**Kick-off memo: contest rover**

Our university team needs a new vehicle for a Mars-analogue field contest: a four-wheeled rover with a six-axis arm, a camera mast and a soil drill. We build one a year. It is a premium machine: performance comes before cost, but nothing may need tooling that only pays in series.

**Driving**
- At least 0.9 m/s on firm ground, in any direction without turning the body first.
- Climb a 20° slope. Keep the body level over height differences of 110 mm between wheels.
- All-round camera view from at least 0.95 m above the ground.

**Arm**
- Handle 5 kg at 1.15 m from the shoulder, to the front and to both sides.
- Grasp objects up to 90 mm wide.

**Soil science**
- Bring up soil from 300 mm depth and keep two separate samples of at least 100 g, each weighed on board.
- The drill must come off in the field without opening the body.

**Energy and safety**
- 48 V, to suit our chargers. Two hours at a mean 400 W. Packs are swapped by hand.
- A stop button on the rover, and the same by radio, must take power from all motors within 0.2 s. The rover and its arm must then stay where they are, also on the slope.

**Size and mass**
- 69 kg fully equipped.
- Stowed for transport: at most 1.8 m long and 1.25 m high. At most 0.95 m wide at any steering angle.

**Environment**
- Desert sun, sand and blown dust, with hours of shaking.

**Who makes it**
- A small prototype workshop, with students assembling. It cannot lay up carbon fibre or print metal.
- A damaged corner must be exchangeable between two contest runs.

## Design

**What the ground and the arm ask**

The pieces add up to about 79 kg, above the 69 kg asked. I therefore size for 84 kg with the payload.

On 20° each wheel needs 84 × 9.81 × sin 20° × 0.104 m / 4 = 7.3 N m. When the rover rocks onto two wheels, one corner carries 84 × 9.81 / 2 = 412 N.

The arm's worst case is stretched out level. Its tool point lies 476 + 470 + 340 = 1,286 mm from the shoulder, so 5 kg gives 63 N m there. The links add about 70 N m by estimate.

**Four corners that lift, steer and drive**

Six wheels on passive rockers would climb well, but they can't level the body or press a drill foot onto the soil. They also cost room. A wheel 208 mm across and 136 mm wide sweeps a circle of 249 mm when it steers. On an 850 mm wheelbase that leaves 601 mm between front and rear circles, which the 570 mm side bays fill. A middle wheel would take the batteries' place.

Swing arms are the other way to lift a wheel. An arm 200 mm long would tilt the steering axis 16° each way over the 110 mm asked. A vertical slide keeps it upright.

Each corner is a tower with two profile rails and a 12 mm ball screw of 4 mm lead. The stroke is 127 mm between padded steel stops. The 0.4 N m motor drives through 18:28 teeth, which gives about 780 N at 80% efficiency, against 412 N. The wheel stands 150 mm outside the screw, so that load makes a couple of 62 N m. Two blocks per rail, 45 mm apart, take it at about 690 N each.

Steering turns 135° each way. With 412 N on the wheel, friction of 0.7 and a mean contact radius of 34 mm, turning on the spot asks about 10 N m. The drive gives 18.

**A narrow spine between the wheels**

The steering circles shape the body: a spine 220 mm wide between the towers, with side bays between front and rear wheels. The tyres pass the towers' feet by about 11 mm.

The frame is welded from 19 mm square 6063 tube with 2.4 mm walls. A folded sheet tub would need stiffeners wherever a tower or the arm is bolted on, so for one rover sawing and welding tube is simpler. Rivet nuts give the thin walls full threads. Each corner hangs on four M5 screws driven from outside into sleeve nuts that stay in the frame. The sleeves also keep the screws from crushing the tubes.

**Three joint sizes for one arm**

All arm joints, the steering and the drill's tilt use one pattern: a frameless motor on a hollow shaft behind a flat strain wave reducer with its own crossed roller bearing. There are eleven, in three sizes.

One size for elbow and wrist would save spares. But a size 25 reducer weighs 1.2 kg and a size 17 weighs 0.45 kg. Three such swaps in the roll and wrist joints would add 20 N m at the shoulder and take it to 153 N m, past its rating.

- Shoulder, size 32: 133 N m needed, 150 N m rated (1.25 N m × 160 at 75%). Its brake holds 2 × 160 = 320 N m.
- Elbow, size 25: 69 N m needed, 72 rated.
- Wrist pitch, size 17: 22 N m needed, 26 rated. The forearm roll sees the same 22 N m when the wrist is bent sideways.
- Base, size 25: on a 20° cross slope, 133 × sin 20° = 45 N m, against 70.

**Links as boxes of plate**

The links are boxes of laser-cut 6061 plate, with the joints and most of the wiring inside. Lattice windows take weight out of the sides. Round tubes would need a machined housing at each joint.

The shoulder drives the upper arm's right side, while the elbow loads its left. A 44.5 × 2 mm tube joins the two. Even the full 133 N m gives only 133,000 / (2 × 1,415 × 2) = 23 MPa in its plain wall. Beside the pins' holes the peak is about four times that, so fatigue there has to be worked out. Its ends are bonded and pinned once both joints run in their bearings, so that no strain is built in.

The gripper closes two jaws with a left- and right-hand screw, at 140 N each on rubber pads. To hold 5 kg by friction it needs a coefficient of 49 / 280 = 0.18.

**A drill with its own frame**

A drill on the gripper would save a joint. With its guides it weighs about 7 kg, more than the arm may lift. It therefore gets its own tilting frame at the tail and lies over the deck when stowed.

A toothed belt feeds the carriage 372 mm along three rods. The belt pulls 60 mm off the middle of bushes that span 64 mm, so the carriage would jam only at a friction of 64 / (2 × 60) = 0.53.

The auger lifts soil inside a 50.8 mm steel tube. When the drill is stowed, a chute empties over one of two boxes, chosen by the feed position. Each box stands in a pan on its own load cell. Four M5 screws and two plugs free the whole drill. The plugs are coded so that 18 V and 48 V can't be swapped.

**How one rover gets made**

Plates are laser-cut and finished in a drilling jig. Bearing seats in thick plate are milled, and shafts and motor housings turned. Covers, rims and jaws are printed in nylon powder, which needs no tooling.

The wheel leg is a dished shell that bends over the tyre. Milled from solid it would be mostly chips, so it is investment cast in A356. The wax patterns are printed, as a wax die would serve only four pieces a year. The casting is heat treated to T6 before milling.

The tyre is printed in flexible polyurethane powder, as a hand mould would also serve only four pieces a year. Its slanted webs are the wheel's spring. The cells between them are open at both ends, so that the loose powder comes out.

Reducers, motors, drivers, rails, ball screws, wheel actuators, cells and cameras are bought.

**Wires through turning joints**

The arm's base and both its roll joints turn endlessly, so they have slip rings. The pitch joints are limited, and loops of cable bridge them. A cable carrier follows each lifting corner. Power and CAN run from driver to driver; the hand cameras have their own USB line.

**Order of assembly and service**

Weld the frame, then fit nose and walls. Screw on the four finished corners, then mast, deck and drill. The arm is built outward from its base. The floor comes up from below with the electronics on it, then packs and side panels close the body. Each pack lifts out by a handle after two hand screws. The sample boxes lift out once the drill is upright.

**Check against the brief**

- Speed: met, 560°/s on a 104 mm radius is 1.02 m/s. Any direction: met.
- Slope: met on firm ground, 7.3 N m of 9 rated. Loose sand is to be tested.
- Levelling: met, 127 mm. Camera height: met, 1.02 m at the lowest ride height. All-round view: four cameras stand at right angles, so each lens must see more than 90° across; its angle is still to be settled.
- Arm: the reach is met, 1.29 m to the front and both sides; the mast and the stowed drill block the rear. The 5 kg isn't shown yet: the elbow has only 4% in hand, with the links' weight estimated. Its moment must be summed from the finished pieces; above 72 N m it needs a stronger drive or a lighter forearm. Grasp: met, 100 mm.
- Depth: the reach is met, 302 mm with the spikes just touching the ground and 340 mm with the foot plate on it. Whether the soil lets the tube in is to be tested: the tail lifts at about 775 × 0.45 / 1.165 = 300 N, well before the feed's 450 N. The drill controller therefore caps the push at 300 / 1.5 = 200 N and allows it only with the arm folded: stretched ahead with its load, the arm takes about 133 / 1.165 = 114 N off the 300.
- Samples: two weighed boxes, met. The 100 g per drilling is to be tested.
- Drill removal: met, from outside. Corner exchange: the four screws are reached from outside, but the corner's two leads unplug inside the body, so the time is to be tested.
- Energy: met, two packs of 468 Wh give 52 × 5 × 3.6 = 936 Wh for the 800 needed. The 136 Wh over, 15% of the charge, cover the cut-off at low voltage. Cells of 4.3 Ah would leave only 5 Wh for it, so the packs have 5 Ah cells that bear 15 A. 48 V and packs swapped by hand: met.
- Stop: a contactor cuts all drive motors. By radio it opens through the computer's watchdog output. The 0.2 s is to be timed both ways. Holding: the wheels' brakes are enough, with 13.5 N m at each wheel against 7.3, and the arm has spring-applied brakes, with 320 N m at the shoulder against 133. The lifts' brakes must hold 412 × 0.004 / (2π) × 18 / 28 = 0.17 N m at the motor, which their rating has yet to confirm. Safety from tipping is missed: with the loaded arm stretched out downhill on a 20° cross slope, the rover is close to its limit by estimate. The computer must shorten the arm's reach as the slope grows. Its limits have to be worked out from the finished rover's centre of mass, and then tested.
- Size: met, about 1.58 m long, 1.11 m high and 0.83 m wide over the steering tyres.
- Mass: missed by about 10 kg. Steel reducers and aluminium plate are the price of joints and links this workshop can build. May it weigh 79 kg, or which equipment may the team give up?
- Dust: to be tested. The reducers and wheel drives are sealed, but the lifts' screws and rails stand open, as bellows would have to fold from 124 mm to 14 even with 17 mm of stroke given up. Their ball nuts and rail blocks therefore have built-in wipers. Wire guards alone would let dust through the body's two fans, so a mesh filter lies behind each guard. The filters cost cooling air, so the body's heat is to be tested with them.
- Sun: open. The heat it adds to the body must be worked out, and the printed nylon and polyurethane must be proof against ultraviolet light.
- Shaking: every machine screw has thread lock. To be tested.
- Tooling: met. The leg's wax patterns and the tyres are printed, so neither needs a die or a mould. The tyres' wear and the spring of their webs are to be tested.
- Cost: not costed.

The leg is the piece to watch. At the 1,600 N that the lift's motor could reach, its stress would come close to the alloy's yield in T6 by estimate, and would pass it as cast. The lift's driver therefore caps the force at the rated 780 N, which halves that stress. It can't cap shocks from the ground, so the leg's stress under these, and its fatigue, must be calculated before release. The leg still needs a load test before the first drive.

**Open points**

The model below doesn't have the limits of the arm's reach on slopes. They are needed before release, and so are the other values left open above and the team's answer on mass.

design.py (build123d, millimetres) builds the pieces and their assembly, and ends with product, the parts list, where each made piece names the folder of its shop programs. Its other words: bodies: what moves as one, the first standing still; joins: how the copies of a body hold; joints: a tree, each at 0 in the pose drawn; stops: copies that meet at the end of a range; couples: gears, screws, belts and cables; rolls: how it runs on the floor; cables: drawn only; order: each copy with the way it comes from, and how far; show: about six seconds of the product at work; along: threaded on before the wire is fixed; slings: cloth or cord fast to two bodies; digs: goes into the ground; yearly: how many are made in a year; spec: the ratings, loads, sizes and flows of such a product; drives: what moves each axis; tools: tool points with their payload; tolerances: datums, sizes and fits that matter, by piece. Part 1 of 8:

FILE: design.py
"""FRoST contest rover: four lifting, steering wheel units, a six-axis lattice arm, a camera mast and a soil drill.

x points forward, y to the left, z up; the origin lies on the floor amid the wheels.
Each chapter gives its sizes, its screw patterns, its pieces, and the bench on which they are put together.
"""
import math
from collections import defaultdict
from dataclasses import dataclass, replace
from functools import cache

from build123d import *


# ---------------------------------------------------------------- stock and standard sizes

INCH = 25.4
T09, T12, T1, T3, T5, T6, T8, T10, T19 = 0.91, 1.21, 1.52, 3.04, 4.76, 6.35, 7.94, 9.53, 19.05  # sheet and plate gauges
WALL = 2.4  # printed shells
GLUE, PRESS, SLIP, K5 = 0.06, 0.02, 0.04, 0.006  # on the diameter: bond line, interference, play of a pilot, journal of a small ball bearing
LEAD_IN = 0.4

CAP, LOW_HEAD, BUTTON, SUNK, GRUB, TAPPING, DOWEL = "Cap screw", "Low head screw", "Button screw", "Countersunk screw", "Set screw", "Tapping screw", "Dowel"
DOWEL_TIGHT, DOWEL_FREE = 3.99, 4.02  # reamed holes for 4 mm dowels
PITCH = {2.5: 0.45, 3: 0.5, 4: 0.7, 5: 0.8, 6: 1.0}
CLEARANCE = {2.5: 2.9, 2.9: 3.3, 3: 3.4, 3.5: 3.9, 4: 4.5, 5: 5.5, 6: 6.6}
SUNK_HEAD = 2.24  # ISO 10642: head over thread diameter
# bore, outside, width, outside of the inner ring
BEARING_608, BEARING_686, BEARING_6802 = (8, 22, 7, 12.5), (6, 13, 5, 8.4), (15, 24, 5, 17.9)
SEAT_608, SEAT_686, SEAT_6802 = (bearing[1] - 0.01 for bearing in (BEARING_608, BEARING_686, BEARING_6802))  # N7, where the outer ring is pressed in
BEARING_30_8, BEARING_6811 = (8, 22, 11, 12.5), (55, 72, 9, 60)
RACEWAY = 0.4  # depth of a ball bearing's groove
BEARING_FLANGE = 1.1  # thickness of the flange of F686 and F6802, which stops them in plain plate

X, Y, Z = Vector(1, 0, 0), Vector(0, 1, 0), Vector(0, 0, 1)
HERE = Location()
CUT = Mode.SUBTRACT
BOTH = (-1, 1)
ON_BASE = (Align.CENTER, Align.CENTER, Align.MIN)

# ---------------------------------------------------------------- drawing aids


def facing(point, normal, x_dir=None):
    """A place whose z axis is the normal."""
    return Plane(origin=point, z_dir=normal, x_dir=x_dir).location


def side_seat(y):
    """For a plate drawn in x and z, whose thickness runs from y toward -y."""
    return facing((0, y, 0), -Y, X)


def cross_seat(x):
    """For a plate drawn in y and z, whose thickness runs from x toward +x."""
    return facing((x, 0, 0), X, Y)


def polar(radius, angle):
    return radius * math.cos(math.radians(angle)), radius * math.sin(math.radians(angle))


def circle_of(diameter, count, z=0.0, start=0.0):
    return [(*polar(diameter / 2, start + 360 * k / count), z) for k in range(count)]


def square_of(dx, dy, z=0.0, x=0.0, y=0.0):
    return [(x + i * dx / 2, y + j * dy / 2, z) for i in BOTH for j in BOTH]


def mirrored_x(*half):
    """Corners of an outline that is symmetric about the sketch's y axis, from those on its right."""
    return [*half, *((-c[0], *c[1:]) for c in reversed(half) if c[0])]


def mirrored_y(*half):
    return [*half, *((c[0], -c[1], *c[2:]) for c in reversed(half) if c[1])]


def outline(*corners, chamfered=False):
    """A face through corners (x, y) or (x, y, size); the size rounds or chamfers that corner."""
    if sum(a[0] * b[1] - a[1] * b[0] for a, b in zip(corners, corners[1:] + corners[:1])) < 0:
        corners = corners[::-1]
    points, turns, edges = [Vector(c[0], c[1]) for c in corners], [], []
    for k, (point, corner) in enumerate(zip(points, corners)):
        size = corner[2] if len(corner) > 2 else 0
        back, ahead = (points[k - 1] - point).normalized(), (points[(k + 1) % len(points)] - point).normalized()
        reach = size if chamfered or not size else size / math.tan(math.radians(back.get_angle(ahead)) / 2)
        turns.append((point + back * reach, point + ahead * reach, -back))
    for (start, end, heading), (following, _, _) in zip(turns, turns[1:] + turns[:1]):
        if (end - start).length > 1e-6:
            edges.append(Edge.make_line(start, end) if chamfered else Edge.make_tangent_arc(start, heading, end))
        if (following - end).length > 1e-6:
            edges.append(Edge.make_line(end, following))
    return Face(Wire(edges))


def spun(*corners, at=HERE, mode=Mode.ADD):
    """Revolves a profile of (radius, z) or (radius, z, chamfer) about z."""
    revolve(at * Plane.XZ.location * outline(*corners, chamfered=True), Axis(at), mode=mode)


def barrel(d, z0, z1, *places, mode=Mode.ADD):
    """A cylinder along the z axis of each place."""
    with Locations(*(places or [HERE])), Locations((0, 0, z0)):
        Cylinder(d / 2, z1 - z0, align=ON_BASE, mode=mode)


def block(xs, ys, zs, r=0.0, at=HERE, mode=Mode.ADD):
    """A box between pairs of coordinates; r rounds its edges along z."""
    face = outline((xs[0], ys[0], r), (xs[1], ys[0], r), (xs[1], ys[1], r), (xs[0], ys[1], r))
    extrude(at * Pos(0, 0, min(zs)) * face, abs(zs[1] - zs[0]), mode=mode)


def span(width, middle=0.0):
    return middle - width / 2, middle + width / 2


def lattice(zone, struts, width, corner=1.6):
    """The windows that struts, mirrored about the x axis, leave in a zone."""
    with BuildSketch(mode=Mode.PRIVATE) as windows:
        add(zone)
        for (x0, y0), (x1, y1) in struts:
            for s in BOTH if x0 != x1 else (1,):
                SlotCenterPoint(((x0 + x1) / 2, s * (y0 + y1) / 2), (x1, s * y1), width, mode=CUT)
    cores = [face.outer_wire().offset_2d(-corner, Kind.INTERSECTION) for face in windows.faces() if face.area > 5 * corner * face.outer_wire().length / 4]
    return [Face(core.offset_2d(corner)) for core in cores]


# ---------------------------------------------------------------- screw patterns and their holes


@dataclass(frozen=True)
class Bolts:
    """Like screws or dowels: each place is the middle of a head's bearing face, with z pointing out of the work."""

    kind: str
    d: float
    length: float
    grip: float
    places: tuple
    tensile: bool = False

    @property
    def name(self):
        """The rover shakes, so every machine screw is coated with medium thread lock."""
        if self.kind in (TAPPING, DOWEL):
            return f"{self.kind} {self.d:g}x{self.length:g}"
        grade = (" 12.9" if self.kind == CAP else " 10.9") if self.tensile else ""
        return f"{self.kind} M{self.d:g}x{self.length:g}{grade}, thread lock"

    @property
    def high_tensile(self):
        """Plated alloy steel in place of stainless, for flanges that carry torque by friction."""
        return replace(self, tensile=True)

    def beyond(self, gap=0.0):
        """The places on the far side of the grip, with z pointing on along the screws."""
        return [place * Pos(0, 0, -self.grip - gap) * Rot(180, 0, 0) for place in self.places]

    def at(self, seat):
        return replace(self, places=tuple(seat * place for place in self.places))

    def seen_from(self, seat):
        return self.at(seat.inverse()).places


def bolts(kind, d, length, grip, out, points, both=False):
    """both: the same again on the other side, mirrored along out."""
    places = [facing(point, out) for point in points]
    if both:
        places += [facing(Vector(point) - out * 2 * out.dot(Vector(point)), -out) for point in points]
    return Bolts(kind, d, length, grip, tuple(places))


def clearance_holes(*patterns, seat=HERE, sunk=True):
    for b in patterns:
        barrel(CLEARANCE[b.d], -b.grip, 0.5, *b.seen_from(seat), mode=CUT)
        if b.kind == SUNK and sunk:
            head = SUNK_HEAD * b.d / 2 + 0.05
            with Locations(*b.seen_from(seat)):
                Cone(0, head, head, align=(Align.CENTER, Align.CENTER, Align.MAX), mode=CUT)


def counterbores(*patterns, seat=HERE, height=10.0):
    for b in patterns:
        barrel(2 * b.d + 0.5, 0, height, *b.seen_from(seat), mode=CUT)


def tapped_holes(*patterns, seat=HERE, through=0.0):
    """Blind: the thread runs 1 past the screw's tip, the tap drill three pitches further. through: the wall's thickness."""
    for b in patterns:
        barrel(b.d, -b.grip - through - 0.5 if through else -b.length - 1, 0.5 - b.grip, *b.seen_from(seat), mode=CUT)
        if not through:
            barrel(round(b.d - PITCH[b.d], 2), -b.length - 1 - 3 * PITCH[b.d], -b.length, *b.seen_from(seat), mode=CUT)


def pilot_holes(*patterns, seat=HERE):
    """For screws that form their own thread in nylon."""
    for b in patterns:
        barrel(round(0.78 * b.d, 1), -b.length - 1.5, 0.5 - b.grip, *b.seen_from(seat), mode=CUT)


def dowel_holes(*patterns, seat=HERE, tight=False, play=0.0):
    """A dowel is free in the pieces of its grip, and tight in the one beyond."""
    for b in patterns:
        if tight:
            barrel(DOWEL_TIGHT, -b.length - 2, 0.5 - b.grip, *b.seen_from(seat), mode=CUT)
        else:
            barrel(DOWEL_FREE + play, -b.grip, 0.5, *b.seen_from(seat), mode=CUT)


def plate_seat(d, mouth, inward, thickness=T5):
    """A reamed bearing seat through a plate, with a lead-in on the side of the bearing's flange."""
    spun((0, 0), (d / 2 + 0.3, 0), (d / 2, 0.3), (d / 2, thickness), (0, thickness), at=facing(mouth, inward), mode=CUT)


def bosses(*patterns, seat=HERE, d=9.0, depth=None):
    """Round bosses along the screws: over the grip, or between two depths under the head."""
    for b in patterns:
        barrel(d, -(depth[1] if depth else b.grip), -(depth[0] if depth else 0), *b.seen_from(seat))


def unit_holes(*patterns, seat=HERE):
    """Tapped holes of a bought unit."""
    for b in patterns:
        barrel(b.d, -b.length - 1, 0.5 - b.grip, *b.seen_from(seat), mode=CUT)


def thread(male, d, pitch, start, end):
    return {"male": male, "d": d, "pitch": pitch, "from": list(start), "to": list(end)}


def unit_threads(*patterns, seat=HERE):
    return [thread(False, b.d, PITCH[b.d], (p * Pos(0, 0, -b.grip)).position, (p * Pos(0, 0, -b.length - 1)).position)
            for b in patterns for p in b.seen_from(seat)]


# ---------------------------------------------------------------- standard parts


def hex_socket(across, z0, z1):
    with BuildSketch(Plane.XY.offset(z0), mode=Mode.PRIVATE) as key:
        RegularPolygon(across / 2, 6, major_radius=False)
    extrude(key.sketch, z1 - z0, mode=CUT)


@cache
def make_screw(kind, d, length):
    r, tip = d / 2, min(0.12 * d, 0.6)
    shank = [(0, -length), (r, -length, tip)]
    with BuildPart() as screw:
        if kind == CAP:
            head = {2.5: 4.5, 3: 5.5, 4: 7, 5: 8.5, 6: 10}[d] / 2
            spun(*shank, (r, 0), (head, 0), (head, d, 0.1 * d), (0, d))
            hex_socket({2.5: 2, 3: 2.5}.get(d, d - 1), 0.45 * d, d)
        elif kind == LOW_HEAD:
            spun(*shank, (r, 0), (0.85 * d, 0), (0.85 * d, 0.7 * d, 0.1 * d), (0, 0.7 * d))
            hex_socket(d - 2, 0.25 * d, d)
        elif kind == BUTTON:
            spun(*shank, (r, 0), (0.95 * d, 0), (0.95 * d, 0.08 * d), (0.75 * d, 0.34 * d), (0.42 * d, 0.55 * d), (0, 0.55 * d))
            hex_socket({3: 2, 4: 2.5, 5: 3, 6: 4}[d], 0.2 * d, d)
        elif kind == SUNK:
            spun(*shank, (r, r - SUNK_HEAD * r), (SUNK_HEAD * r, 0), (0, 0))
            hex_socket({3: 2, 4: 2.5, 5: 3, 6: 4}[d], -0.44 * d, 0)
        elif kind == GRUB:
            spun(*shank, (r, 0), (0, 0))
            hex_socket(d / 2, -0.4 * length, 0)
        else:
            spun((0, -length), (0.1 * d, -length), (r, 0.8 * d - length), (r, 0), (0.94 * d, 0), (0.94 * d, 0.45 * d), (0.62 * d, 0.83 * d), (0, 0.83 * d))
            for turn in (0, 90):
                block(span(0.9 * d), span(0.2 * d), (0.4 * d, d), at=Rot(0, 0, turn), mode=CUT)
    return screw.part


@cache
def make_dowel(d, length):
    with BuildPart() as part:
        spun((0, 0), (d / 2, 0, 0.1 * d), (d / 2, length, 0.1 * d), (0, length))
    return part.part


def diamond_pin(length):
    """Its shank is round. Its head has two lands 0.9 wide, across x: with their 0.08 of play, the hole may lie 0.17 off along x."""
    with BuildPart() as part:
        spun((0, 0), (2, 0, 0.4), (2, 5), (1.97, 5), (1.97, length, 0.4), (0, length))
        for s in BOTH:
            extrude(Pos(0, 0, 5) * outline((s * 1.7, 0), (0, 2.6), (s * 3, 2.6), (s * 3, -2.6), (0, -2.6)), length, dir=Z, mode=CUT)
    return part.part


@cache
def make_short_diamond_pin():
    return diamond_pin(10)


@cache
def make_long_diamond_pin():
    return diamond_pin(16)


def hex_nut(d, across, height):
    with BuildPart() as nut:
        with BuildSketch():
            RegularPolygon(across / 2, 6, major_radius=False)
            Circle(d / 2, mode=CUT)
        extrude(amount=height)
    return nut.part


def ring(outside, bore, z0, z1, edge=0.0):
    with BuildPart() as part:
        spun((bore / 2, z0, edge), (outside / 2, z0, edge), (outside / 2, z1, edge), (bore / 2, z1, edge))
    return part.part


def inner_ring(bearing):
    bore, _, width, shoulder = bearing
    with BuildPart() as part:
        add(ring(shoulder, bore, 0, width, 0.3))
        add(ring(shoulder + 1, shoulder - 2 * RACEWAY, *span(width / 3 + 0.04, width / 2)), mode=CUT)
    return part.part


def outer_ring(bearing):
    """With the seals, which stand back from the faces, and the balls: a rib that runs in the inner ring's raceway"""
    _, outside, width, shoulder = bearing
    land, seal = outside / 2 - (outside - shoulder) / 4, shoulder / 2 + 0.03
    with BuildPart() as part:
        spun((seal, 0.3), (land, 0.3), (land, 0), (outside / 2, 0, 0.3), (outside / 2, width, 0.3), (land, width), (land, width - 0.3), (seal, width - 0.3))
        add(ring(shoulder + 1, 2 * (seal - RACEWAY), *span(width / 3, width / 2)))
    return part.part


def flanged_ring(bearing):
    """The flange lies at z = 0."""
    with BuildPart() as part:
        add(outer_ring(bearing))
        add(ring(bearing[1] + 2, bearing[1] - 1, 0, BEARING_FLANGE))
    return part.part


LIMITERS = {4: (6.5, 4.4, 10)}  # outside, bore and head of the metal sleeves that take a screw's preload off nylon
LIMITER_HEAD = 1


def limiter(pattern):
    outside, bore, head = (d / 2 for d in LIMITERS[pattern.d])
    with BuildPart() as part:
        spun((bore, 0), (head, 0), (head, -LIMITER_HEAD), (outside, -LIMITER_HEAD), (outside, -pattern.grip, LEAD_IN), (bore, -pattern.grip))
    return part.part


def limiter_holes(pattern, height):
    outside, _, head = LIMITERS[pattern.d]
    barrel(outside - 0.08, -pattern.grip, 0, *pattern.places, mode=CUT)
    barrel(head + 0.5, -LIMITER_HEAD, height, *pattern.places, mode=CUT)


@cache
def make_bearing_608_inner():
    return inner_ring(BEARING_608)


@cache
def make_bearing_608_outer():
    return outer_ring(BEARING_608)


@cache
def make_bearing_686_inner():
    return inner_ring(BEARING_686)


@cache
def make_bearing_686_outer():
    return flanged_ring(BEARING_686)


@cache
def make_bearing_6802_inner():
    return inner_ring(BEARING_6802)


@cache
def make_bearing_6802_outer():
    return outer_ring(BEARING_6802)


@cache
def make_bearing_f6802_inner():
    return inner_ring(BEARING_6802)


@cache
def make_bearing_f6802_outer():
    return flanged_ring(BEARING_6802)


@cache
def make_bearing_6811_inner():
    return inner_ring(BEARING_6811)


@cache
def make_bearing_6811_outer():
    return outer_ring(BEARING_6811)


@cache
def make_thrust_bearing_inner():
    return inner_ring(BEARING_30_8)


@cache
def make_thrust_bearing_outer():
    return outer_ring(BEARING_30_8)


def wave_spring(outside, bore, height, strip, turns, waves):
    """Flat wire wound on edge, on z = 0: whole waves nest, half waves stand crest to crest. Its crests are drawn 0.1 into the faces that they press."""
    nested, steps, layer = waves % 1 == 0, round(8 * waves), strip + 0.02
    wave = (height + 0.2 - strip - (turns - 1) * layer) / (1 if nested else turns)
    pitch = layer if nested else layer + wave

    def section(k):
        turn, step = divmod(k, steps)
        low = pitch * (turn + max(0, step + 4 - steps) / 4) + wave * (1 - math.cos(math.pi * k / 4)) / 2 - 0.1  # each turn climbs in its last half wave
        return Rot(0, 0, 360 * k / steps) * Plane.XZ.location * outline((bore / 2, low), (outside / 2, low), (outside / 2, low + strip), (bore / 2, low + strip)).outer_wire()

    with BuildPart() as part:
        add(Solid.make_loft([section(k) for k in range(turns * steps - 3)], ruled=True))
    return part.part


@cache
def make_nut_m3():
    return hex_nut(3, 5.5, 2.4)


@cache
def make_nut_m4():
    return hex_nut(4, 7, 3.2)


@cache
def make_nut_m5():
    return hex_nut(5, 8, 4.7)


@cache
def make_nut_m6():
    return hex_nut(6, 10, 3)


WASHER_M3, WASHER_M5 = 0.8, 1


@cache
def make_large_washer_m3():
    return ring(9, 3.2, 0, WASHER_M3)


@cache
def make_large_washer_m5():
    return ring(15, 5.3, 0, WASHER_M5)


@cache
def make_washer_m5():
    return ring(10, 5.3, 0, WASHER_M5)


FAN_DEPTH, FAN_HOLE = 25, 4.3
FAN_HOLES = {60: 50, 80: 71.5}  # the standard hole squares of 60 and 80 mm fans


def fan(size):
    with BuildPart() as part:
        for z in (0, FAN_DEPTH - 4):
            block(span(size), span(size), (z, z + 4), r=4)
        barrel(size - 0.4, 4, FAN_DEPTH - 4)
        barrel(size - 3, 0, FAN_DEPTH, mode=CUT)
        barrel(FAN_HOLE + 3, 4, FAN_DEPTH - 4, *square_of(FAN_HOLES[size], FAN_HOLES[size]))
        barrel(0.45 * size, 0, FAN_DEPTH - 1)
        for turn in (45, 135):
            block(span(size - 2), span(3), (0, 2.5), at=Rot(0, 0, turn))
        for k in range(7):
            block((0.19 * size, 0.44 * size), span(0.3 * size), span(1), at=Rot(0, 0, k * 360 / 7) * Pos(0, 0, 14) * Rot(35, 0, 0))
        barrel(FAN_HOLE, 0, FAN_DEPTH, *square_of(FAN_HOLES[size], FAN_HOLES[size]), mode=CUT)
    return part.part


# ---------------------------------------------------------------- the benches

SEATS, BODIES = defaultdict(list), defaultdict(list, frame=[])
JOINS, JOINTS, COUPLES, DRIVES, STOPS, SLINGS, CABLES = [], [], [], [], [], [], []
SOCKETS = {}  # the mouths of each joint's sockets, in the rover's frame
BLACK, RED, BLUE, GREEN, YELLOW, ORANGE, PINK, CLEAR = (f"{colour} rubber" for colour in ("black", "#c8322a", "#2f62b8", "#2f8a4c", "#e0b040", "#d9642a", "#d9808a", "#c9ccd2"))


class Bench:
    """A sub-assembly in its own frame. It notes each copy's place and body, and the order in which they go on."""

    def __init__(self, name, frame=HERE):
        self.name, self.frame, self.steps = name, frame, []

    def point(self, point):
        return list((self.frame * Pos(*point)).position)

    def way(self, way):
        return list(Vector(self.point(way)) - self.frame.position)

    def side_bench(self, name, seat=HERE):
        return Bench(f"{self.name} {name}", self.frame * seat)

    def copy(self, piece, body, seat=HERE):
        SEATS[piece].append(self.frame * seat)
        BODIES[body].append(f"{piece}-{len(SEATS[piece])}")
        return BODIES[body][-1]

    def step(self, copies, way=Z, travel=150):
        self.steps.append({"put": list(copies), "from": self.way(way), "travel": travel})
        return copies

    def put(self, piece, body, seat=HERE, way=Z, travel=150, **joins):
        """One copy; joins such as press=other name what holds it."""
        copy, = self.step([self.copy(piece, body, seat)], way, travel)
        JOINS.extend([copy, other, how] for how, others in joins.items() for other in ([others] if isinstance(others, str) else others))
        return copy

    def put_all(self, piece, body, seats, way=Z, travel=150, **joins):
        return [self.put(piece, body, seat, way, travel, **joins) for seat in seats]

    def put_unit(self, parts, way=Z, travel=150):
        """The parts (piece, body, seat) of one bought unit."""
        return self.step([self.copy(*part) for part in parts], way, travel)

    def lay(self, piece, body, seat=HERE, how="threaded"):
        """A belt, chain or tie, which is led into its place."""
        copy = self.copy(piece, body, seat)
        self.steps.append({"put": [copy], "in_place": how})
        return copy

    def bearing(self, size, inner, outer, seat, way=Z, travel=60):
        return self.put_unit([(f"Bearing {size} inner", inner, seat), (f"Bearing {size} outer", outer, seat)], way, travel)

    def screw(self, body, *patterns):
        for b in patterns:
            ways = defaultdict(list)
            for place in b.places:
                ways[tuple(round(v, 5) for v in Plane(place).z_dir)].append(self.copy(b.name, body, place))
            for way, copies in ways.items():
                self.step(copies, way, b.length + 2)

    def dowel(self, body, pattern, tight_in):
        for place in pattern.places:
            self.put(pattern.name, body, place * Pos(0, 0, -pattern.length), Plane(place).z_dir, pattern.length + 2, press=tight_in)

    def pin_pair(self, body, pattern, tight_in):
        """A dowel, and a diamond pin that is relieved toward it: their distance may stray, and both carry torque."""
        first, second = pattern.places
        self.dowel(body, replace(pattern, places=(first,)), tight_in)
        seat = facing((second * Pos(0, 0, -pattern.length)).position, Plane(second).z_dir, first.position - second.position)
        self.put("Short diamond pin" if pattern.length == 10 else "Long diamond pin", body, seat, Plane(seat).z_dir, pattern.length + 2, press=tight_in)

    def limiters(self, body, pattern, nylon):
        for place in pattern.places:
            self.put(f"Limiter M{pattern.d}", body, place, Plane(place).z_dir, pattern.grip + 10, press=nylon)

    def nuts(self, piece, body, seats):
        for seat in seats:
            self.put(piece, body, seat, Plane(seat).z_dir, 12)

    def bolt(self, body, pattern):
        """Screws with a nut behind the grip."""
        self.screw(body, pattern)
        self.nuts(f"Nut M{pattern.d:g}", body, pattern.beyond())

    def take(self, other, way=Z, travel=150):
        self.steps.append({"group": other.name, "steps": other.steps})
        self.step(["@" + other.name], way, travel)

    def joint(self, name, kind, on, moves, at, axis, travel=None, **more):
        JOINTS.append({"name": name, "type": kind, "on": on, "moves": moves, "at": self.point(at), "axis": self.way(axis), **({"range": list(travel)} if travel else {}), **more})

    def cable(self, d, finish, *way):
        """way: a body's name, then the points that are fast to it; a bench among them changes the frame. A point may bring its heading."""
        bench, rows = self, []
        for item in way:
            if isinstance(item, Bench):
                bench = item
            elif isinstance(item, str):
                body = item
            else:
                rows.append((body, Vector(bench.point(item[:3])), Vector(bench.way(item[3])) if item[3:] else None))
        chords = [(b[1] - a[1]).normalized() for a, b in zip(rows, rows[1:])]
        smooth = [a + b for a, b in zip(chords[:1] + chords, chords + chords[-1:])]
        CABLES.append({"d": d, "finish": finish, "through": [[body, list(at), list((given or heading).normalized())] for (body, at, given), heading in zip(rows, smooth)]})


def drive(joint, by, rated, peak, speed, brake=False):
    DRIVES.append({"joint": joint, "by": list(by), "rated": rated, "peak": peak, "speed": speed, "brake": brake})


def stop(joint, at, *between):
    STOPS.append({"joint": joint, "at": at, "between": list(between)})


# ---------------------------------------------------------------- strain wave joints, in three sizes
# z = 0 is the reducer's mounting face


@dataclass(frozen=True)
class Gearing:
    size: int
    outside: float  # the reducer: flange, pilot nose, output flange, cavity, length behind the mounting face
    nose: float
    output: float
    cavity: float
    body: float
    mount: tuple  # circle, count, thread
    flange: tuple
    stator: float  # the motor: outside, air gap, length over the windings, seat of the magnets
    air_gap: float
    stack: float
    hub: float

    @property
    def can(self):
        return self.stator + (9 if self.size == 17 else 10)

    @property
    def can_end(self):
        return self.body + WEB + self.stack + 3

    def board_at(self, brake):
        return self.can_end + SHIELD + brake * BRAKE + INSULATOR

    def cap_end(self, brake):
        return self.board_at(brake) + BOARD + CAP_HEIGHT

    def mount_bolts(self, grip, length):
        circle, count, d = self.mount
        return bolts(SUNK, d, length, grip, -Z, circle_of(circle, count, -grip, 180 / count)).high_tensile

    def output_bolts(self, grip, length, kind=CAP):
        circle, count, d = self.flange
        return bolts(kind, d, length, grip, -Z, circle_of(circle, count, -OUTPUT - grip, 180 / count))

    def output_dowels(self, grip, length=10, count=2):
        return bolts(DOWEL, 4, length, grip, -Z, circle_of(self.flange[0], count, -OUTPUT - grip))

    @property
    def lead_holes(self):
        """Where the phase leads, and the brake's, run to the driver."""
        return [polar(self.stator / 2 - 3.2, angle) for angle in (60, 180)]

    @property
    def housing_bolts(self):
        circle, count, d = self.mount
        return bolts(CAP, d, 10, WEB, Z, circle_of(circle, count // 2, self.body + WEB))

    def cap_bolts(self, brake=False, slip_ring=False):
        top = self.cap_end(brake) + slip_ring * SLIP_FLANGE
        return bolts(CAP, 2.5, 30 if brake else 20, top - self.can_end, Z, circle_of((self.can + self.stator) / 2, 3, top, 60))


NOSE, OUTPUT = 8, 9  # the pilot and the output face stand this far before the mounting face
WEB, SHIELD, BRAKE, INSULATOR, BOARD, CAP_HEIGHT, SLIP_FLANGE = 4, 5, 8, 1.6, 1.6, 5.4, 2
PILOT, PILOT_DEPTH, LEAD_HOLE = 22, 2.5, 4.5  # the output flange's centring recess; the way of the motor's leads
SOCKET_TURNS, SOCKET_WIDE, SOCKET_HIGH, SOCKET_DEEP = (0, 120, 240), 14, 6.4, 10  # each driver's three keyed sockets
AUXILIARY = 0  # the socket for 12 V and a sensor, which no bus plug fits; 1 and 2 are the 48 V and CAN bus in parallel: XT30 with two CAN pins
SEAL_SEAT, SEAL_WIDE, HOOD = INCH / 2, 2.4, 1.2  # gland of a 3/8 x 1/2 inch lip seal; wall of the caps over the sockets
DRIVE_SLOT = (1 / 8 * INCH, 4.8)  # across the wire tube's end, for the slip ring's two dogs
JOURNAL, BEARING_SEAT, BEARING_WIDTH, _ = BEARING_6802
K5_JOURNAL, COLLAR, SHAFT_BORE, SHOULDER_BORE = JOURNAL + 0.01, 18, 11, 21.5
WIRE_TUBE, WIRE_TUBE_WALL, TUBE_PROUD, SHAFT_PROUD = 3 / 8 * INCH, 0.7, 5, 3.5
SIZE_17 = Gearing(17, 63, 46, 40, 44, 18, (56, 8, 3), (30, 6, 4), 40, 25, 20, COLLAR)
SIZE_25 = Gearing(25, 85, 64, 56, 63, 28, (76, 6, 4), (42, 6, 5), 50, 31, 20, 22)
SIZE_32 = Gearing(32, 112, 88, 76, 82, 36, (101, 12, 4), (60, 8, 6), 70, 43, 26, 25)
CAN_PILOT, CAN_PILOT_LENGTH = SIZE_32.can + 1, 8  # the land that centres size 32 in its upright, whose bore the cap and driver pass with room
THROUGH_BOLTS_32 = bolts(CAP, 4, 50, SIZE_32.body + WEB, -Z, circle_of(*SIZE_32.mount[:2], 0, 15)).high_tensile


def reducer_patterns(g):
    return [] if g is SIZE_32 else [g.mount_bolts(0, 9), g.housing_bolts]


def reducer_ring(g):
    """Circular spline with the outer race of the crossed roller bearing."""
    race = g.output / 2 + 0.05
    with BuildPart() as part:
        spun((race, -NOSE), (g.nose / 2, -NOSE, LEAD_IN), (g.nose / 2, 0), (g.outside / 2, 0, LEAD_IN), (g.outside / 2, g.body, LEAD_IN), (g.cavity / 2, g.body, LEAD_IN),
             (g.cavity / 2, 3), (race, 3), (race, 1.05), (race + 1.5, 1.05), (race + 1.5, -3.05), (race, -3.05))
        unit_holes(*reducer_patterns(g))
        if g is SIZE_32:
            clearance_holes(THROUGH_BOLTS_32)
    return part.part


def reducer_output(g):
    """Output flange, inner race and flexspline cup."""
    r, cup, bore = g.output / 2, g.cavity / 2 - 0.2, (WIRE_TUBE + GLUE) / 2
    with BuildPart() as part:
        spun((bore, PILOT_DEPTH - OUTPUT, LEAD_IN), (PILOT / 2, PILOT_DEPTH - OUTPUT), (PILOT / 2, -OUTPUT, LEAD_IN), (r, -OUTPUT, LEAD_IN), (r, -3), (r + 1.4, -3), (r + 1.4, 1), (r, 1),
             (r, 3.5), (cup, 3.5), (cup, g.body - 4), (cup - 1, g.body - 4), (cup - 1, 4.5), (bore, 4.5))
        unit_holes(g.output_bolts(0, 10))
        dowel_holes(g.output_dowels(0, 6), tight=True)
    return part.part


def wave_generator(g):
    """Its hub stops on the front bearing's inner ring."""
    bore, r, hub, stop_at = (K5_JOURNAL - PRESS) / 2, g.cavity / 2 - 1.3, BEARING_6802[3] / 2, g.body + WEB - BEARING_WIDTH
    with BuildPart() as part:
        spun((bore, g.body - 12, LEAD_IN), (r, g.body - 12, LEAD_IN), (r, g.body - 4, LEAD_IN), (hub, g.body - 4), (hub, stop_at), (bore, stop_at, LEAD_IN))
    return part.part


def motor_housing(g):
    """Piloted in the reducer; it seats the front bearing and the bonded stator."""
    face, back, bore = g.body, g.body + WEB, (g.stator + GLUE) / 2
    root = [(CAN_PILOT / 2, back), (CAN_PILOT / 2, back + CAN_PILOT_LENGTH), (g.can / 2, back + CAN_PILOT_LENGTH + 1.5)] if g is SIZE_32 else [(g.can / 2, back)]
    with BuildPart() as part:
        spun((SHOULDER_BORE / 2, face - 2), ((g.cavity - SLIP) / 2, face - 2, LEAD_IN), ((g.cavity - SLIP) / 2, face), (g.outside / 2, face, LEAD_IN), (g.outside / 2, back, LEAD_IN),
             *root, (g.can / 2, g.can_end, LEAD_IN), (bore, g.can_end, LEAD_IN), (bore, back + 1), (bore - 1.5, back + 1), (bore - 1.5, back),
             (BEARING_SEAT / 2, back, LEAD_IN), (BEARING_SEAT / 2, back - BEARING_WIDTH), (SHOULDER_BORE / 2, back - BEARING_WIDTH))
        clearance_holes(THROUGH_BOLTS_32 if g is SIZE_32 else g.housing_bolts)
        tapped_holes(g.cap_bolts(brake=True))
    return part.part


def stator(g):
    start = g.body + WEB + 1
    with BuildPart() as part:
        spun((g.air_gap / 2 + 1, start), (g.stator / 2, start, 0.5), (g.stator / 2, start + g.stack, 0.5), (g.air_gap / 2 + 1, start + g.stack),
             (g.air_gap / 2, start + g.stack - 3), (g.air_gap / 2, start + 3))
    return part.part


def magnets(g):
    return ring(g.air_gap - 1, g.hub + GLUE, g.body + WEB + 3, g.body + WEB + g.stack - 1, 0.3)


def rotor_shaft(g, brake=False):
    """Hollow; its k5 journals are pressed into wave generator and bearings, and the brake hub is bonded on. A seal or plug in its rear end keeps the reducer's grease in."""
    front, rear, r = g.body + WEB, g.can_end - 1.5, K5_JOURNAL / 2
    start, end = g.body - 12, g.board_at(brake) + SHAFT_PROUD
    seat = [] if g.hub == COLLAR else [(COLLAR / 2, front + 1), (g.hub / 2, front + 1, LEAD_IN), (g.hub / 2, rear - 1, LEAD_IN), (COLLAR / 2, rear - 1)]
    with BuildPart() as part:
        spun((SHAFT_BORE / 2, start, 0.3), (r, start, LEAD_IN), (r, front), (COLLAR / 2, front, 0.3), *seat, (COLLAR / 2, rear, 0.3), (r, rear), (r, end, 0.3),
             (SEAL_SEAT / 2, end, 0.3), (SEAL_SEAT / 2, end - SEAL_WIDE), (SHAFT_BORE / 2, end - SEAL_WIDE))
    return part.part


def end_shield(g):
    start, floor, spigot = g.can_end - 1.5, g.can_end - 1.5 + BEARING_WIDTH + 0.2, (g.stator + GLUE - SLIP) / 2
    with BuildPart() as part:
        spun((BEARING_SEAT / 2, start, LEAD_IN), (spigot, start, LEAD_IN), (spigot, g.can_end), (g.can / 2, g.can_end, LEAD_IN), (g.can / 2, g.can_end + SHIELD, LEAD_IN),
             (SHOULDER_BORE / 2, g.can_end + SHIELD), (SHOULDER_BORE / 2, floor), (BEARING_SEAT / 2, floor))
        clearance_holes(g.cap_bolts())
        barrel(LEAD_HOLE, start, g.can_end + SHIELD, g.lead_holes[0], mode=CUT)
    return part.part


def brake_body(g):
    start = g.can_end + SHIELD
    with BuildPart() as part:
        spun((12, start + BRAKE), (12, start + 3.6), (g.air_gap / 2 + 1.2, start + 3.6), (g.air_gap / 2 + 1.2, start), (g.can / 2, start, LEAD_IN), (g.can / 2, start + BRAKE, LEAD_IN))
        clearance_holes(g.cap_bolts(True))
        barrel(LEAD_HOLE, start, start + BRAKE, g.lead_holes[0], mode=CUT)
    return part.part


def brake_disc(g):
    start, bore = g.can_end + SHIELD, (K5_JOURNAL + GLUE) / 2
    with BuildPart() as part:
        spun((bore, start + 0.8, 0.3), (g.air_gap / 2 + 1, start + 0.8), (g.air_gap / 2 + 1, start + 3.4), (11.5, start + 3.4), (11.5, start + BRAKE - 0.5), (bore, start + BRAKE - 0.5))
    return part.part


def driver_disc(g, thickness):
    barrel(g.can, 0, thickness)
    barrel(24, 0, thickness, mode=CUT)
    barrel(CLEARANCE[2.5], 0, thickness, *circle_of((g.can + g.stator) / 2, 3, 0, 60), mode=CUT)
    barrel(LEAD_HOLE, 0, thickness, *g.lead_holes, mode=CUT)


def driver_seat(g):
    """Keeps the driver's underside off the metal."""
    with BuildPart() as part:
        driver_disc(g, INSULATOR)
    return part.part


def socket_mouths(g):
    """On a driver that stands on z = 0; z points out of each mouth."""
    return [Rot(0, 0, turn) * facing((g.can / 2 - 1.2, 0, BOARD + SOCKET_HIGH / 2), X, Y) for turn in SOCKET_TURNS]


def servo_driver(g):
    """Ring board, with the encoder's read head at its bore. It stands on z = 0; the motor's leads are soldered on from above."""
    with BuildPart() as part:
        driver_disc(g, BOARD)
        for mouth, half in zip(socket_mouths(g), (4, 6.2, 6.2)):
            block(span(SOCKET_WIDE), span(SOCKET_HIGH), (-SOCKET_DEEP, 0), at=mouth)
            extrude(mouth * outline((-half, -2.6, 1.5), (half, -2.6), (half, 2.6), (-half, 2.6, 1.5), chamfered=True), -7, mode=CUT)
    return part.part


def driver_cap(g):
    """Stands on the driver's rim at z = 0. Hoods close it round the sockets; its middle takes a seal or a plug, or lies under the slip ring."""
    screws, r, back = circle_of((g.can + g.stator) / 2, 3, 0, 60), g.can / 2, g.can / 2 - 1.2 - SOCKET_DEEP - 0.2
    with BuildPart() as part:
        spun((r - 2, 0), (r, 0), (r, CAP_HEIGHT, 0.6), (SEAL_SEAT / 2, CAP_HEIGHT), (SEAL_SEAT / 2, CAP_HEIGHT - SEAL_WIDE), (r - 2, CAP_HEIGHT - SEAL_WIDE))
        barrel(6, 0, CAP_HEIGHT - 0.6, *screws)
        for turn in SOCKET_TURNS:
            block((back - HOOD, r), span(SOCKET_WIDE + 0.4 + 2 * HOOD), (CAP_HEIGHT - SEAL_WIDE, SOCKET_HIGH + 0.1 + HOOD), at=Rot(0, 0, turn))
        barrel(g.can, 0, 2 * CAP_HEIGHT, mode=Mode.INTERSECT)
        barrel(CLEARANCE[2.5], 0, CAP_HEIGHT, *screws, mode=CUT)
        for turn in SOCKET_TURNS:
            block((back, r), span(SOCKET_WIDE + 0.4), (0, SOCKET_HIGH + 0.1), at=Rot(0, 0, turn), mode=CUT)
    return part.part


def wire_tube(g, slip_ring=False):
    """Turns with the output, and keeps the wires off the rotor. A slot in its end drives the slip ring, which lifts off it."""
    length = OUTPUT - PILOT_DEPTH + g.cap_end(slip_ring) + TUBE_PROUD
    with BuildPart() as part:
        add(ring(WIRE_TUBE, WIRE_TUBE - 2 * WIRE_TUBE_WALL, 0, length))
        if slip_ring:
            with BuildSketch(Plane.YZ), Locations((0, length)):
                SlotOverall(2 * DRIVE_SLOT[1], DRIVE_SLOT[0], rotation=90)
            extrude(amount=WIRE_TUBE, both=True, mode=CUT)
    return part.part


@cache
def make_tube_seal():
    """Its lip runs on the wire tube."""
    outside, lip = SEAL_SEAT / 2 + 0.1, WIRE_TUBE / 2 - 0.15
    with BuildPart() as part:
        spun((lip + 0.5, -SEAL_WIDE), (outside, -SEAL_WIDE, 0.3), (outside, 0), (lip + 0.5, 0), (lip, -SEAL_WIDE / 2))
    return part.part


def bore_plug(bore, length, squeeze):
    with BuildPart() as part:
        spun((0, -length), (bore / 2 + squeeze, -length, squeeze + 0.3), (bore / 2 + squeeze, 0), (0, 0))
    return part.part


@cache
def make_seal_plug():
    return bore_plug(SEAL_SEAT, SEAL_WIDE, 0.45)


@cache
def make_flexspline_plug():
    return bore_plug(WIRE_TUBE + GLUE, 6, 0.65)


SLIP_RING_LENGTH = 28


def slip_ring_case(g):
    """Stands on the cap at z = 0."""
    screws = circle_of((g.can + g.stator) / 2, 3, 0, 60)
    with BuildPart() as part:
        with BuildSketch():
            Circle(11.5)
            for x, y, _ in screws:
                SlotCenterPoint((x / 2, y / 2), (x, y), 7)
        extrude(amount=SLIP_FLANGE)
        barrel(22, 0, SLIP_RING_LENGTH)
        barrel(13.1, 0, SLIP_RING_LENGTH - 3, mode=CUT)
        barrel(CLEARANCE[2.5], 0, SLIP_FLANGE, *screws, mode=CUT)
    return part.part


@cache
def make_slip_ring_rotor():
    with BuildPart() as part:
        barrel(13, 0.5, SLIP_RING_LENGTH - 3.1)
        barrel(WIRE_TUBE + 0.2, 0, TUBE_PROUD + 4, mode=CUT)
        for s in BOTH:
            block(span(1.2, s * (WIRE_TUBE / 2 - 0.1)), span(DRIVE_SLOT[0] - 0.1), (TUBE_PROUD - 3, TUBE_PROUD + 4))
    return part.part


@cache
def make_encoder_ring():
    return ring(23, K5_JOURNAL + GLUE, 0.5, 3.5, 0.3)


@cache
def make_size_17_reducer():
    return reducer_ring(SIZE_17)


@cache
def make_size_17_flexspline():
    return reducer_output(SIZE_17)


@cache
def make_size_17_wave_generator():
    return wave_generator(SIZE_17)


@cache
def make_motor_housing_17():
    return motor_housing(SIZE_17)


@cache
def make_stator_17():
    return stator(SIZE_17)


@cache
def make_magnet_ring_17():
    return magnets(SIZE_17)


@cache
def make_rotor_shaft_17():
    return rotor_shaft(SIZE_17, brake=True)


@cache
def make_end_shield_17():
    return end_shield(SIZE_17)


@cache
def make_driver_seat_17():
    return driver_seat(SIZE_17)


@cache
def make_servo_driver_17():
    return servo_driver(SIZE_17)


@cache
def make_driver_cap_17():
    return driver_cap(SIZE_17)


@cache
def make_brake_17():
    return brake_body(SIZE_17)


@cache
def make_brake_disc_17():
    return brake_disc(SIZE_17)


@cache
def make_wire_tube_17():
    return wire_tube(SIZE_17, slip_ring=True)


@cache
def make_slip_ring_17():
    return slip_ring_case(SIZE_17)


@cache
def make_size_25_reducer():
    return reducer_ring(SIZE_25)


@cache
def make_size_25_flexspline():
    return reducer_output(SIZE_25)


@cache
def make_size_25_wave_generator():
    return wave_generator(SIZE_25)


@cache
def make_steering_reducer():
    return reducer_ring(SIZE_25)


@cache
def make_steering_flexspline():
    return reducer_output(SIZE_25)


@cache
def make_steering_wave_generator():
    return wave_generator(SIZE_25)


@cache
def make_motor_housing_25():
    return motor_housing(SIZE_25)


@cache
def make_stator_25():
    return stator(SIZE_25)


@cache
def make_magnet_ring_25():
    return magnets(SIZE_25)


@cache
def make_rotor_shaft_25():
    return rotor_shaft(SIZE_25)


@cache
def make_end_shield_25():
    return end_shield(SIZE_25)


@cache
def make_driver_seat_25():
    return driver_seat(SIZE_25)


@cache
def make_servo_driver_25():
    return servo_driver(SIZE_25)


@cache
def make_driver_cap_25():
    return driver_cap(SIZE_25)


@cache
def make_braked_shaft_25():
    return rotor_shaft(SIZE_25, brake=True)


@cache
def make_brake_25():
    return brake_body(SIZE_25)


@cache
def make_brake_disc_25():
    return brake_disc(SIZE_25)


@cache
def make_wire_tube_25():
    return wire_tube(SIZE_25)


@cache
def make_long_wire_tube_25():
    return wire_tube(SIZE_25, slip_ring=True)


@cache
def make_slip_ring_25():
    return slip_ring_case(SIZE_25)


@cache
def make_size_32_reducer():
    return reducer_ring(SIZE_32)


@cache
def make_size_32_flexspline():
    return reducer_output(SIZE_32)


@cache
def make_size_32_wave_generator():
    return wave_generator(SIZE_32)


@cache
def make_motor_housing_32():
    return motor_housing(SIZE_32)


@cache
def make_stator_32():
    return stator(SIZE_32)


@cache
def make_magnet_ring_32():
    return magnets(SIZE_32)


@cache
def make_rotor_shaft_32():
    return rotor_shaft(SIZE_32, brake=True)


@cache
def make_end_shield_32():
    return end_shield(SIZE_32)


@cache
def make_driver_seat_32():
    return driver_seat(SIZE_32)


@cache
def make_servo_driver_32():
    return servo_driver(SIZE_32)


@cache
def make_driver_cap_32():
    return driver_cap(SIZE_32)


@cache
def make_brake_32():
    return brake_body(SIZE_32)


@cache
def make_brake_disc_32():
    return brake_disc(SIZE_32)


def joint_module(bench, g, ratio, name, case, output, seat, brake=False, hollow=False, slip_ring=False, sense=1, turned=0):
    """Builds a joint on a side bench. case and output are the bodies of its two sides. Gives the bench, the motor's two copies and the output flange."""
    b, rotor, n = bench.side_bench(f"{name} joint", seat), f"{name} rotor", g.size
    housing = b.put(f"Motor housing {n}", case)
    winding = b.put(f"Stator {n}", case, glue=housing)
    front, _ = b.bearing(6802, rotor, case, Pos(0, 0, g.body + WEB - BEARING_WIDTH))
    spindle = b.side_bench("rotor")
    shaft = spindle.put(f"{'Braked' if brake and n == 25 else 'Rotor'} shaft {n}", rotor, press=front)
    poles = spindle.put(f"Magnet ring {n}", rotor, glue=shaft)
    b.take(spindle)
    rear, _ = b.bearing(6802, rotor, case, Pos(0, 0, g.can_end - 1.5))
    JOINS.append([rear, shaft, "press"])
    kind = "Steering" if ratio == 50 else f"Size {n}"
    generator = b.put(f"{kind} wave generator", rotor, way=-Z, press=shaft)  # the reducer comes with it loose
    _, flexspline = b.put_unit([(f"{kind} reducer", case, HERE), (f"{kind} flexspline", output, Rot(0, 0, turned))], -Z)
    if g is not SIZE_32:
        b.screw(case, g.housing_bolts)
    b.put(f"End shield {n}", case)
    if brake:
        _, disc = b.put_unit([(f"Brake {n}", case, HERE), (f"Brake disc {n}", rotor, HERE)])
        JOINS.append([disc, shaft, "glue"])
    b.put("Encoder ring", rotor, Pos(0, 0, g.board_at(brake)), glue=shaft)
    on_cap, closure = Pos(0, 0, g.cap_end(brake)), "Tube seal" if hollow or slip_ring else "Seal plug"
    if hollow or slip_ring:
        b.put(f"{'Long wire' if brake and n == 25 else 'Wire'} tube {n}", output, Pos(0, 0, PILOT_DEPTH - OUTPUT), -Z, glue=flexspline)
    else:
        b.put("Flexspline plug", output, Pos(0, 0, PILOT_DEPTH - OUTPUT + 1) * Rot(180, 0, 0), -Z, 20, press=flexspline)
    b.put(closure, rotor, Pos(0, 0, g.board_at(brake) + SHAFT_PROUD), travel=30, press=shaft)
    b.put(f"Driver seat {n}", case, Pos(0, 0, g.board_at(brake) - INSULATOR))
    b.put(f"Servo driver {n}", case, Pos(0, 0, g.board_at(brake)))
    cap = b.put(f"Driver cap {n}", case, Pos(0, 0, g.board_at(brake) + BOARD))
    if slip_ring:
        b.put_unit([(f"Slip ring {n}", case, on_cap), ("Slip ring rotor", output, on_cap)])
    else:
        b.put(closure, case, on_cap, travel=30, press=cap)
    b.screw(case, g.cap_bolts(brake, slip_ring))
    b.joint(rotor, "hinge", case, rotor, (0, 0, g.body), Z)
    COUPLES.append({"follows": rotor, "drive": name, "ratio": -ratio * sense, "between": [generator, flexspline], "unit": True})
    phases, coil = g.lead_holes
    b.cable(4, RED, case, (*phases, g.body + WEB + 1 + g.stack, Z), (*phases, g.board_at(brake) + BOARD, Z))
    if brake:
        b.cable(3, BLACK, case, (*coil, g.board_at(brake) - INSULATOR, Z), (*coil, g.board_at(brake) + BOARD, Z))
    SOCKETS[name] = [b.frame * Pos(0, 0, g.board_at(brake)) * mouth for mouth in socket_mouths(g)]
    return b, (winding, poles), flexspline

# ---------------------------------------------------------------- corner unit: height, steering and wheel
# Its origin lies on the floor under the steering axis, with +y pointing away from the body.

WHEELBASE, TRACK, SPINE = 850, 580, 220
FRAME_BOTTOM, FRAME_TOP = 145, 355
RAIL, RAIL_WALL, RAIL_EDGE = 3 / 4 * INCH, 2.4, 1.0  # square tube of the frame
LOW_RAIL, TOP_RAIL = FRAME_BOTTOM + RAIL / 2, FRAME_TOP - RAIL / 2

TOWER_BACK = (SPINE - TRACK) / 2
TOWER_FACE = TOWER_BACK + T6
TOWER_FRONT, TOWER_HALF, TOWER_BOTTOM, TOWER_TOP = -138, 48, 130, 405
PLATE, HEAD_Z = 12, 367  # thickness of the milled plates; underside of the head
SPINDLE_Y, BELT_SPAN = -150, 47.8  # the span of a 165 mm belt
MOTOR_Y = SPINDLE_Y + BELT_SPAN
SPINDLE_D, SPINDLE_LEAD, PULLEY_Z = 12, 4, 351
SPINDLE_PULLEY, MOTOR_PULLEY, BELT_THICK = 26, 16.4, 1.4  # over the teeth: 28 and 18 teeth of 3 mm pitch
SHAFT_FLAT, THRUST_SEAT = 3.5, 8  # from the axis of an 8 mm shaft; depth of the head's bearing seat
# The head's bearing locates the spindle. The foot's slides in an H7 seat, on a wave spring that bears twice the hanging wheel unit
FLOATING_608, SPINDLE_SPRING = BEARING_608[1] + 0.02, (21.7, 18, 2, 0.3, 5, 3)  # outside, bore, fitted height, strip, turns, waves
THRUST_Z = HEAD_Z + THRUST_SEAT - BEARING_30_8[2]
GUIDE_X, GUIDE_BLOCK_Y = 31.5, TOWER_FACE + 16  # MGN15 rail with MGN15C blocks: 16 high, M3 on 25 x 20
BLOCK_SPAN, BLOCK_HOLES = 45, (25, 20)  # two blocks on each rail take the wheel's overhang as a couple: 500 N m static, against 117 N m at the rated lift
CARRIAGE_Z, POST_HEIGHT, POST_FLANGE = 239, 34, 10
POST_Z = CARRIAGE_Z + PLATE
UPPER_Z = POST_Z + POST_HEIGHT
CARRIAGE_REAR, UPPER_FRONT, CARRIAGE_R, SHROUD_R = -149, -58, 56, 50
CELL_HEIGHT, BUFFER, BUFFER_Y = 16, 20, -142.5
BUFFER_PAD = 2  # polyurethane, on a steel post that stops the carriage before the ball nut reaches its pulley
HEIGHT_RANGE = (TOWER_BOTTOM + PLATE + BUFFER - CARRIAGE_Z, HEAD_Z - BUFFER - UPPER_Z - PLATE)
STEER_Z = CARRIAGE_Z + 6
STEER_FACE = STEER_Z - OUTPUT
STEER_RANGE, CRAB = 135, 101
WHEEL_R, WHEEL_HALF, TREAD_R, RIM_R, CLEATS, TYRE_BEAD, TYRE_DRAFT = 104, 68, 99.5, 83, 18, 0.7, 0.62
RIM_MOUTH = 78  # inner radius of the outer edge, through which the spoke disc goes in
RIM_FLANGE, RIM_HOOP = (3, 66), (-22, 71)  # thickness and inner radius; place along the axle and inner radius
LEG_PAD, LEG_PAD_R, LEG_RING, LEG_FACE = 11, 31, 11, -WHEEL_HALF - 5
LEG_UNDER = STEER_FACE - LEG_PAD
SLEEVE, HUB_DRIVE, HUB_DRIVE_D, HUB_CIRCLE = 60, 39, 98, 85
HUB_BRAKE, HUB_SPACER = (60, 22), (7, 4.3, SLEEVE)
HUB_BACK = LEG_FACE + SLEEVE
HUB_FACE = HUB_BACK + HUB_DRIVE + 2
CHAIN_X, CHAIN_WIDE, CHAIN_HIGH, CHAIN_R, CHAIN_LOOP_Y = TOWER_HALF + T3 + 18, 30, 15, 45.5, 5
CHAIN_START, CHAIN_END, CHAIN_EYE = (-164, HEAD_Z + PLATE / 2), (-70, UPPER_Z + PLATE / 2), 9

BACK_SEAT = facing((0, TOWER_BACK, 0), Y, -X)
SIDE_SEATS = [cross_seat(TOWER_HALF), cross_seat(-TOWER_HALF - T3)]
FOOT_SEAT, HEAD_SEAT = Pos(0, SPINDLE_Y, TOWER_BOTTOM), Pos(0, SPINDLE_Y, HEAD_Z)
TOWER_CAP_SEAT = Pos(0, SPINDLE_Y, TOWER_TOP - T10)
GUIDE_SEAT = Pos(GUIDE_X, TOWER_FACE, POST_Z + POST_HEIGHT / 2)
BLOCK_SEATS = [GUIDE_SEAT * Pos(0, 0, s * BLOCK_SPAN / 2) for s in BOTH]
GUIDE_PLATE_SEAT = GUIDE_SEAT * side_seat(GUIDE_BLOCK_Y - TOWER_FACE + T6)
POST_SEAT = Pos(GUIDE_X, GUIDE_BLOCK_Y + T6, POST_Z)
CELL_SEAT, NUT_SEAT = Pos(0, SPINDLE_Y, POST_Z), Pos(0, SPINDLE_Y, POST_Z + CELL_HEIGHT)
HEIGHT_MOTOR_SEAT = Pos(0, MOTOR_Y, HEAD_Z + PLATE)
LOWER_SEAT, UPPER_SEAT, STEER_SEAT = Pos(0, 0, CARRIAGE_Z), Pos(0, 0, UPPER_Z), Pos(0, 0, STEER_Z) * Rot(0, 0, -90)
AXLE = facing((0, 0, WHEEL_R), Y, Z)  # in the steered frame: z along the axle, outward; x up

# A corner comes off from outside: the screws' low heads lie beside the rails, under the passing blocks, and sleeve nuts stay in the frame
TOWER_BOLTS = bolts(LOW_HEAD, 5, 20, T6, Y, [(x, TOWER_FACE, z) for x in (-43.5, 43.5) for z in (LOW_RAIL, TOP_RAIL)]).high_tensile
SLEEVE_NUT, SLEEVE_NUT_HOLE, SLEEVE_NUT_HEAD = 8, 7.9, (12, 1.5)
FOOT_BOLTS, HEAD_BOLTS = (bolts(SUNK, 4, 16, T6, -Y, [(x, TOWER_BACK, z + PLATE / 2) for x in (-22, 22)]) for z in (TOWER_BOTTOM, HEAD_Z))
TOWER_SIDE_BOLTS = bolts(BUTTON, 4, 10, T3, X, [(TOWER_HALF + T3, -146, z) for z in (TOWER_BOTTOM + PLATE / 2, HEAD_Z + PLATE / 2, TOWER_TOP - T10 / 2)], both=True)
GUIDE_BOLTS = bolts(SUNK, 4, 12, T6, -Y, [(GUIDE_X, TOWER_BACK, z) for z in range(174, 335, 40)])
POST_BOLTS, BLOCK_BOLTS = (bolts(CAP, 3, length, grip, Y, [(GUIDE_X + dx, GUIDE_BLOCK_Y + grip, GUIDE_SEAT.position.Z + dz) for dx, dz, _ in square_of(BLOCK_HOLES[0], BLOCK_SPAN + s * BLOCK_HOLES[1])]).high_tensile
                           for length, grip, s in ((20, T6 + POST_FLANGE, -1), (10, T6, 1)))
BLOCK_THREADS = bolts(CAP, 3, 3.65, 0, Y, [(dx, GUIDE_BLOCK_Y - TOWER_FACE, dz) for dx, dz, _ in square_of(*BLOCK_HOLES)])
LOWER_BOLTS, UPPER_BOLTS = (bolts(SUNK, 5, 20, PLATE, out, [(x, y, z) for x in (-GUIDE_X, GUIDE_X) for y in (-138, -78)]) for out, z in ((-Z, CARRIAGE_Z), (Z, UPPER_Z + PLATE)))
CELL_BOLTS = bolts(SUNK, 4, 20, PLATE, -Z, [(s * 8, SPINDLE_Y + s * 11, CARRIAGE_Z) for s in BOTH])
NUT_BOLTS = bolts(CAP, 4, 16, 8, Z, [(0, SPINDLE_Y + s * 16, POST_Z + CELL_HEIGHT + 8) for s in BOTH])
HEIGHT_MOTOR_BOLTS = bolts(CAP, 3, 20, PLATE, -Z, square_of(34, 24, HEAD_Z, y=MOTOR_Y))
BUFFER_STUDS = [bolts(GRUB, 4, 7, 0, out, [(x, BUFFER_Y, z)]) for out, x, z in ((Z, -GUIDE_X + 14, TOWER_BOTTOM + PLATE), (-Z, GUIDE_X - 6, HEAD_Z))]
SHROUD_BOLTS = bolts(CAP, 4, 45, POST_HEIGHT, Z, [(*polar(SHROUD_R + 1, a), UPPER_Z) for a in (-28, 55, 125, 208)])
STEER_BOLTS = SIZE_25.mount_bolts(STEER_Z - CARRIAGE_Z, 12).at(STEER_SEAT)
LEG_BOLTS = SIZE_25.output_bolts(LEG_PAD, 20, BUTTON).at(STEER_SEAT).high_tensile
LEG_DOWELS = SIZE_25.output_dowels(4.5).at(STEER_SEAT)
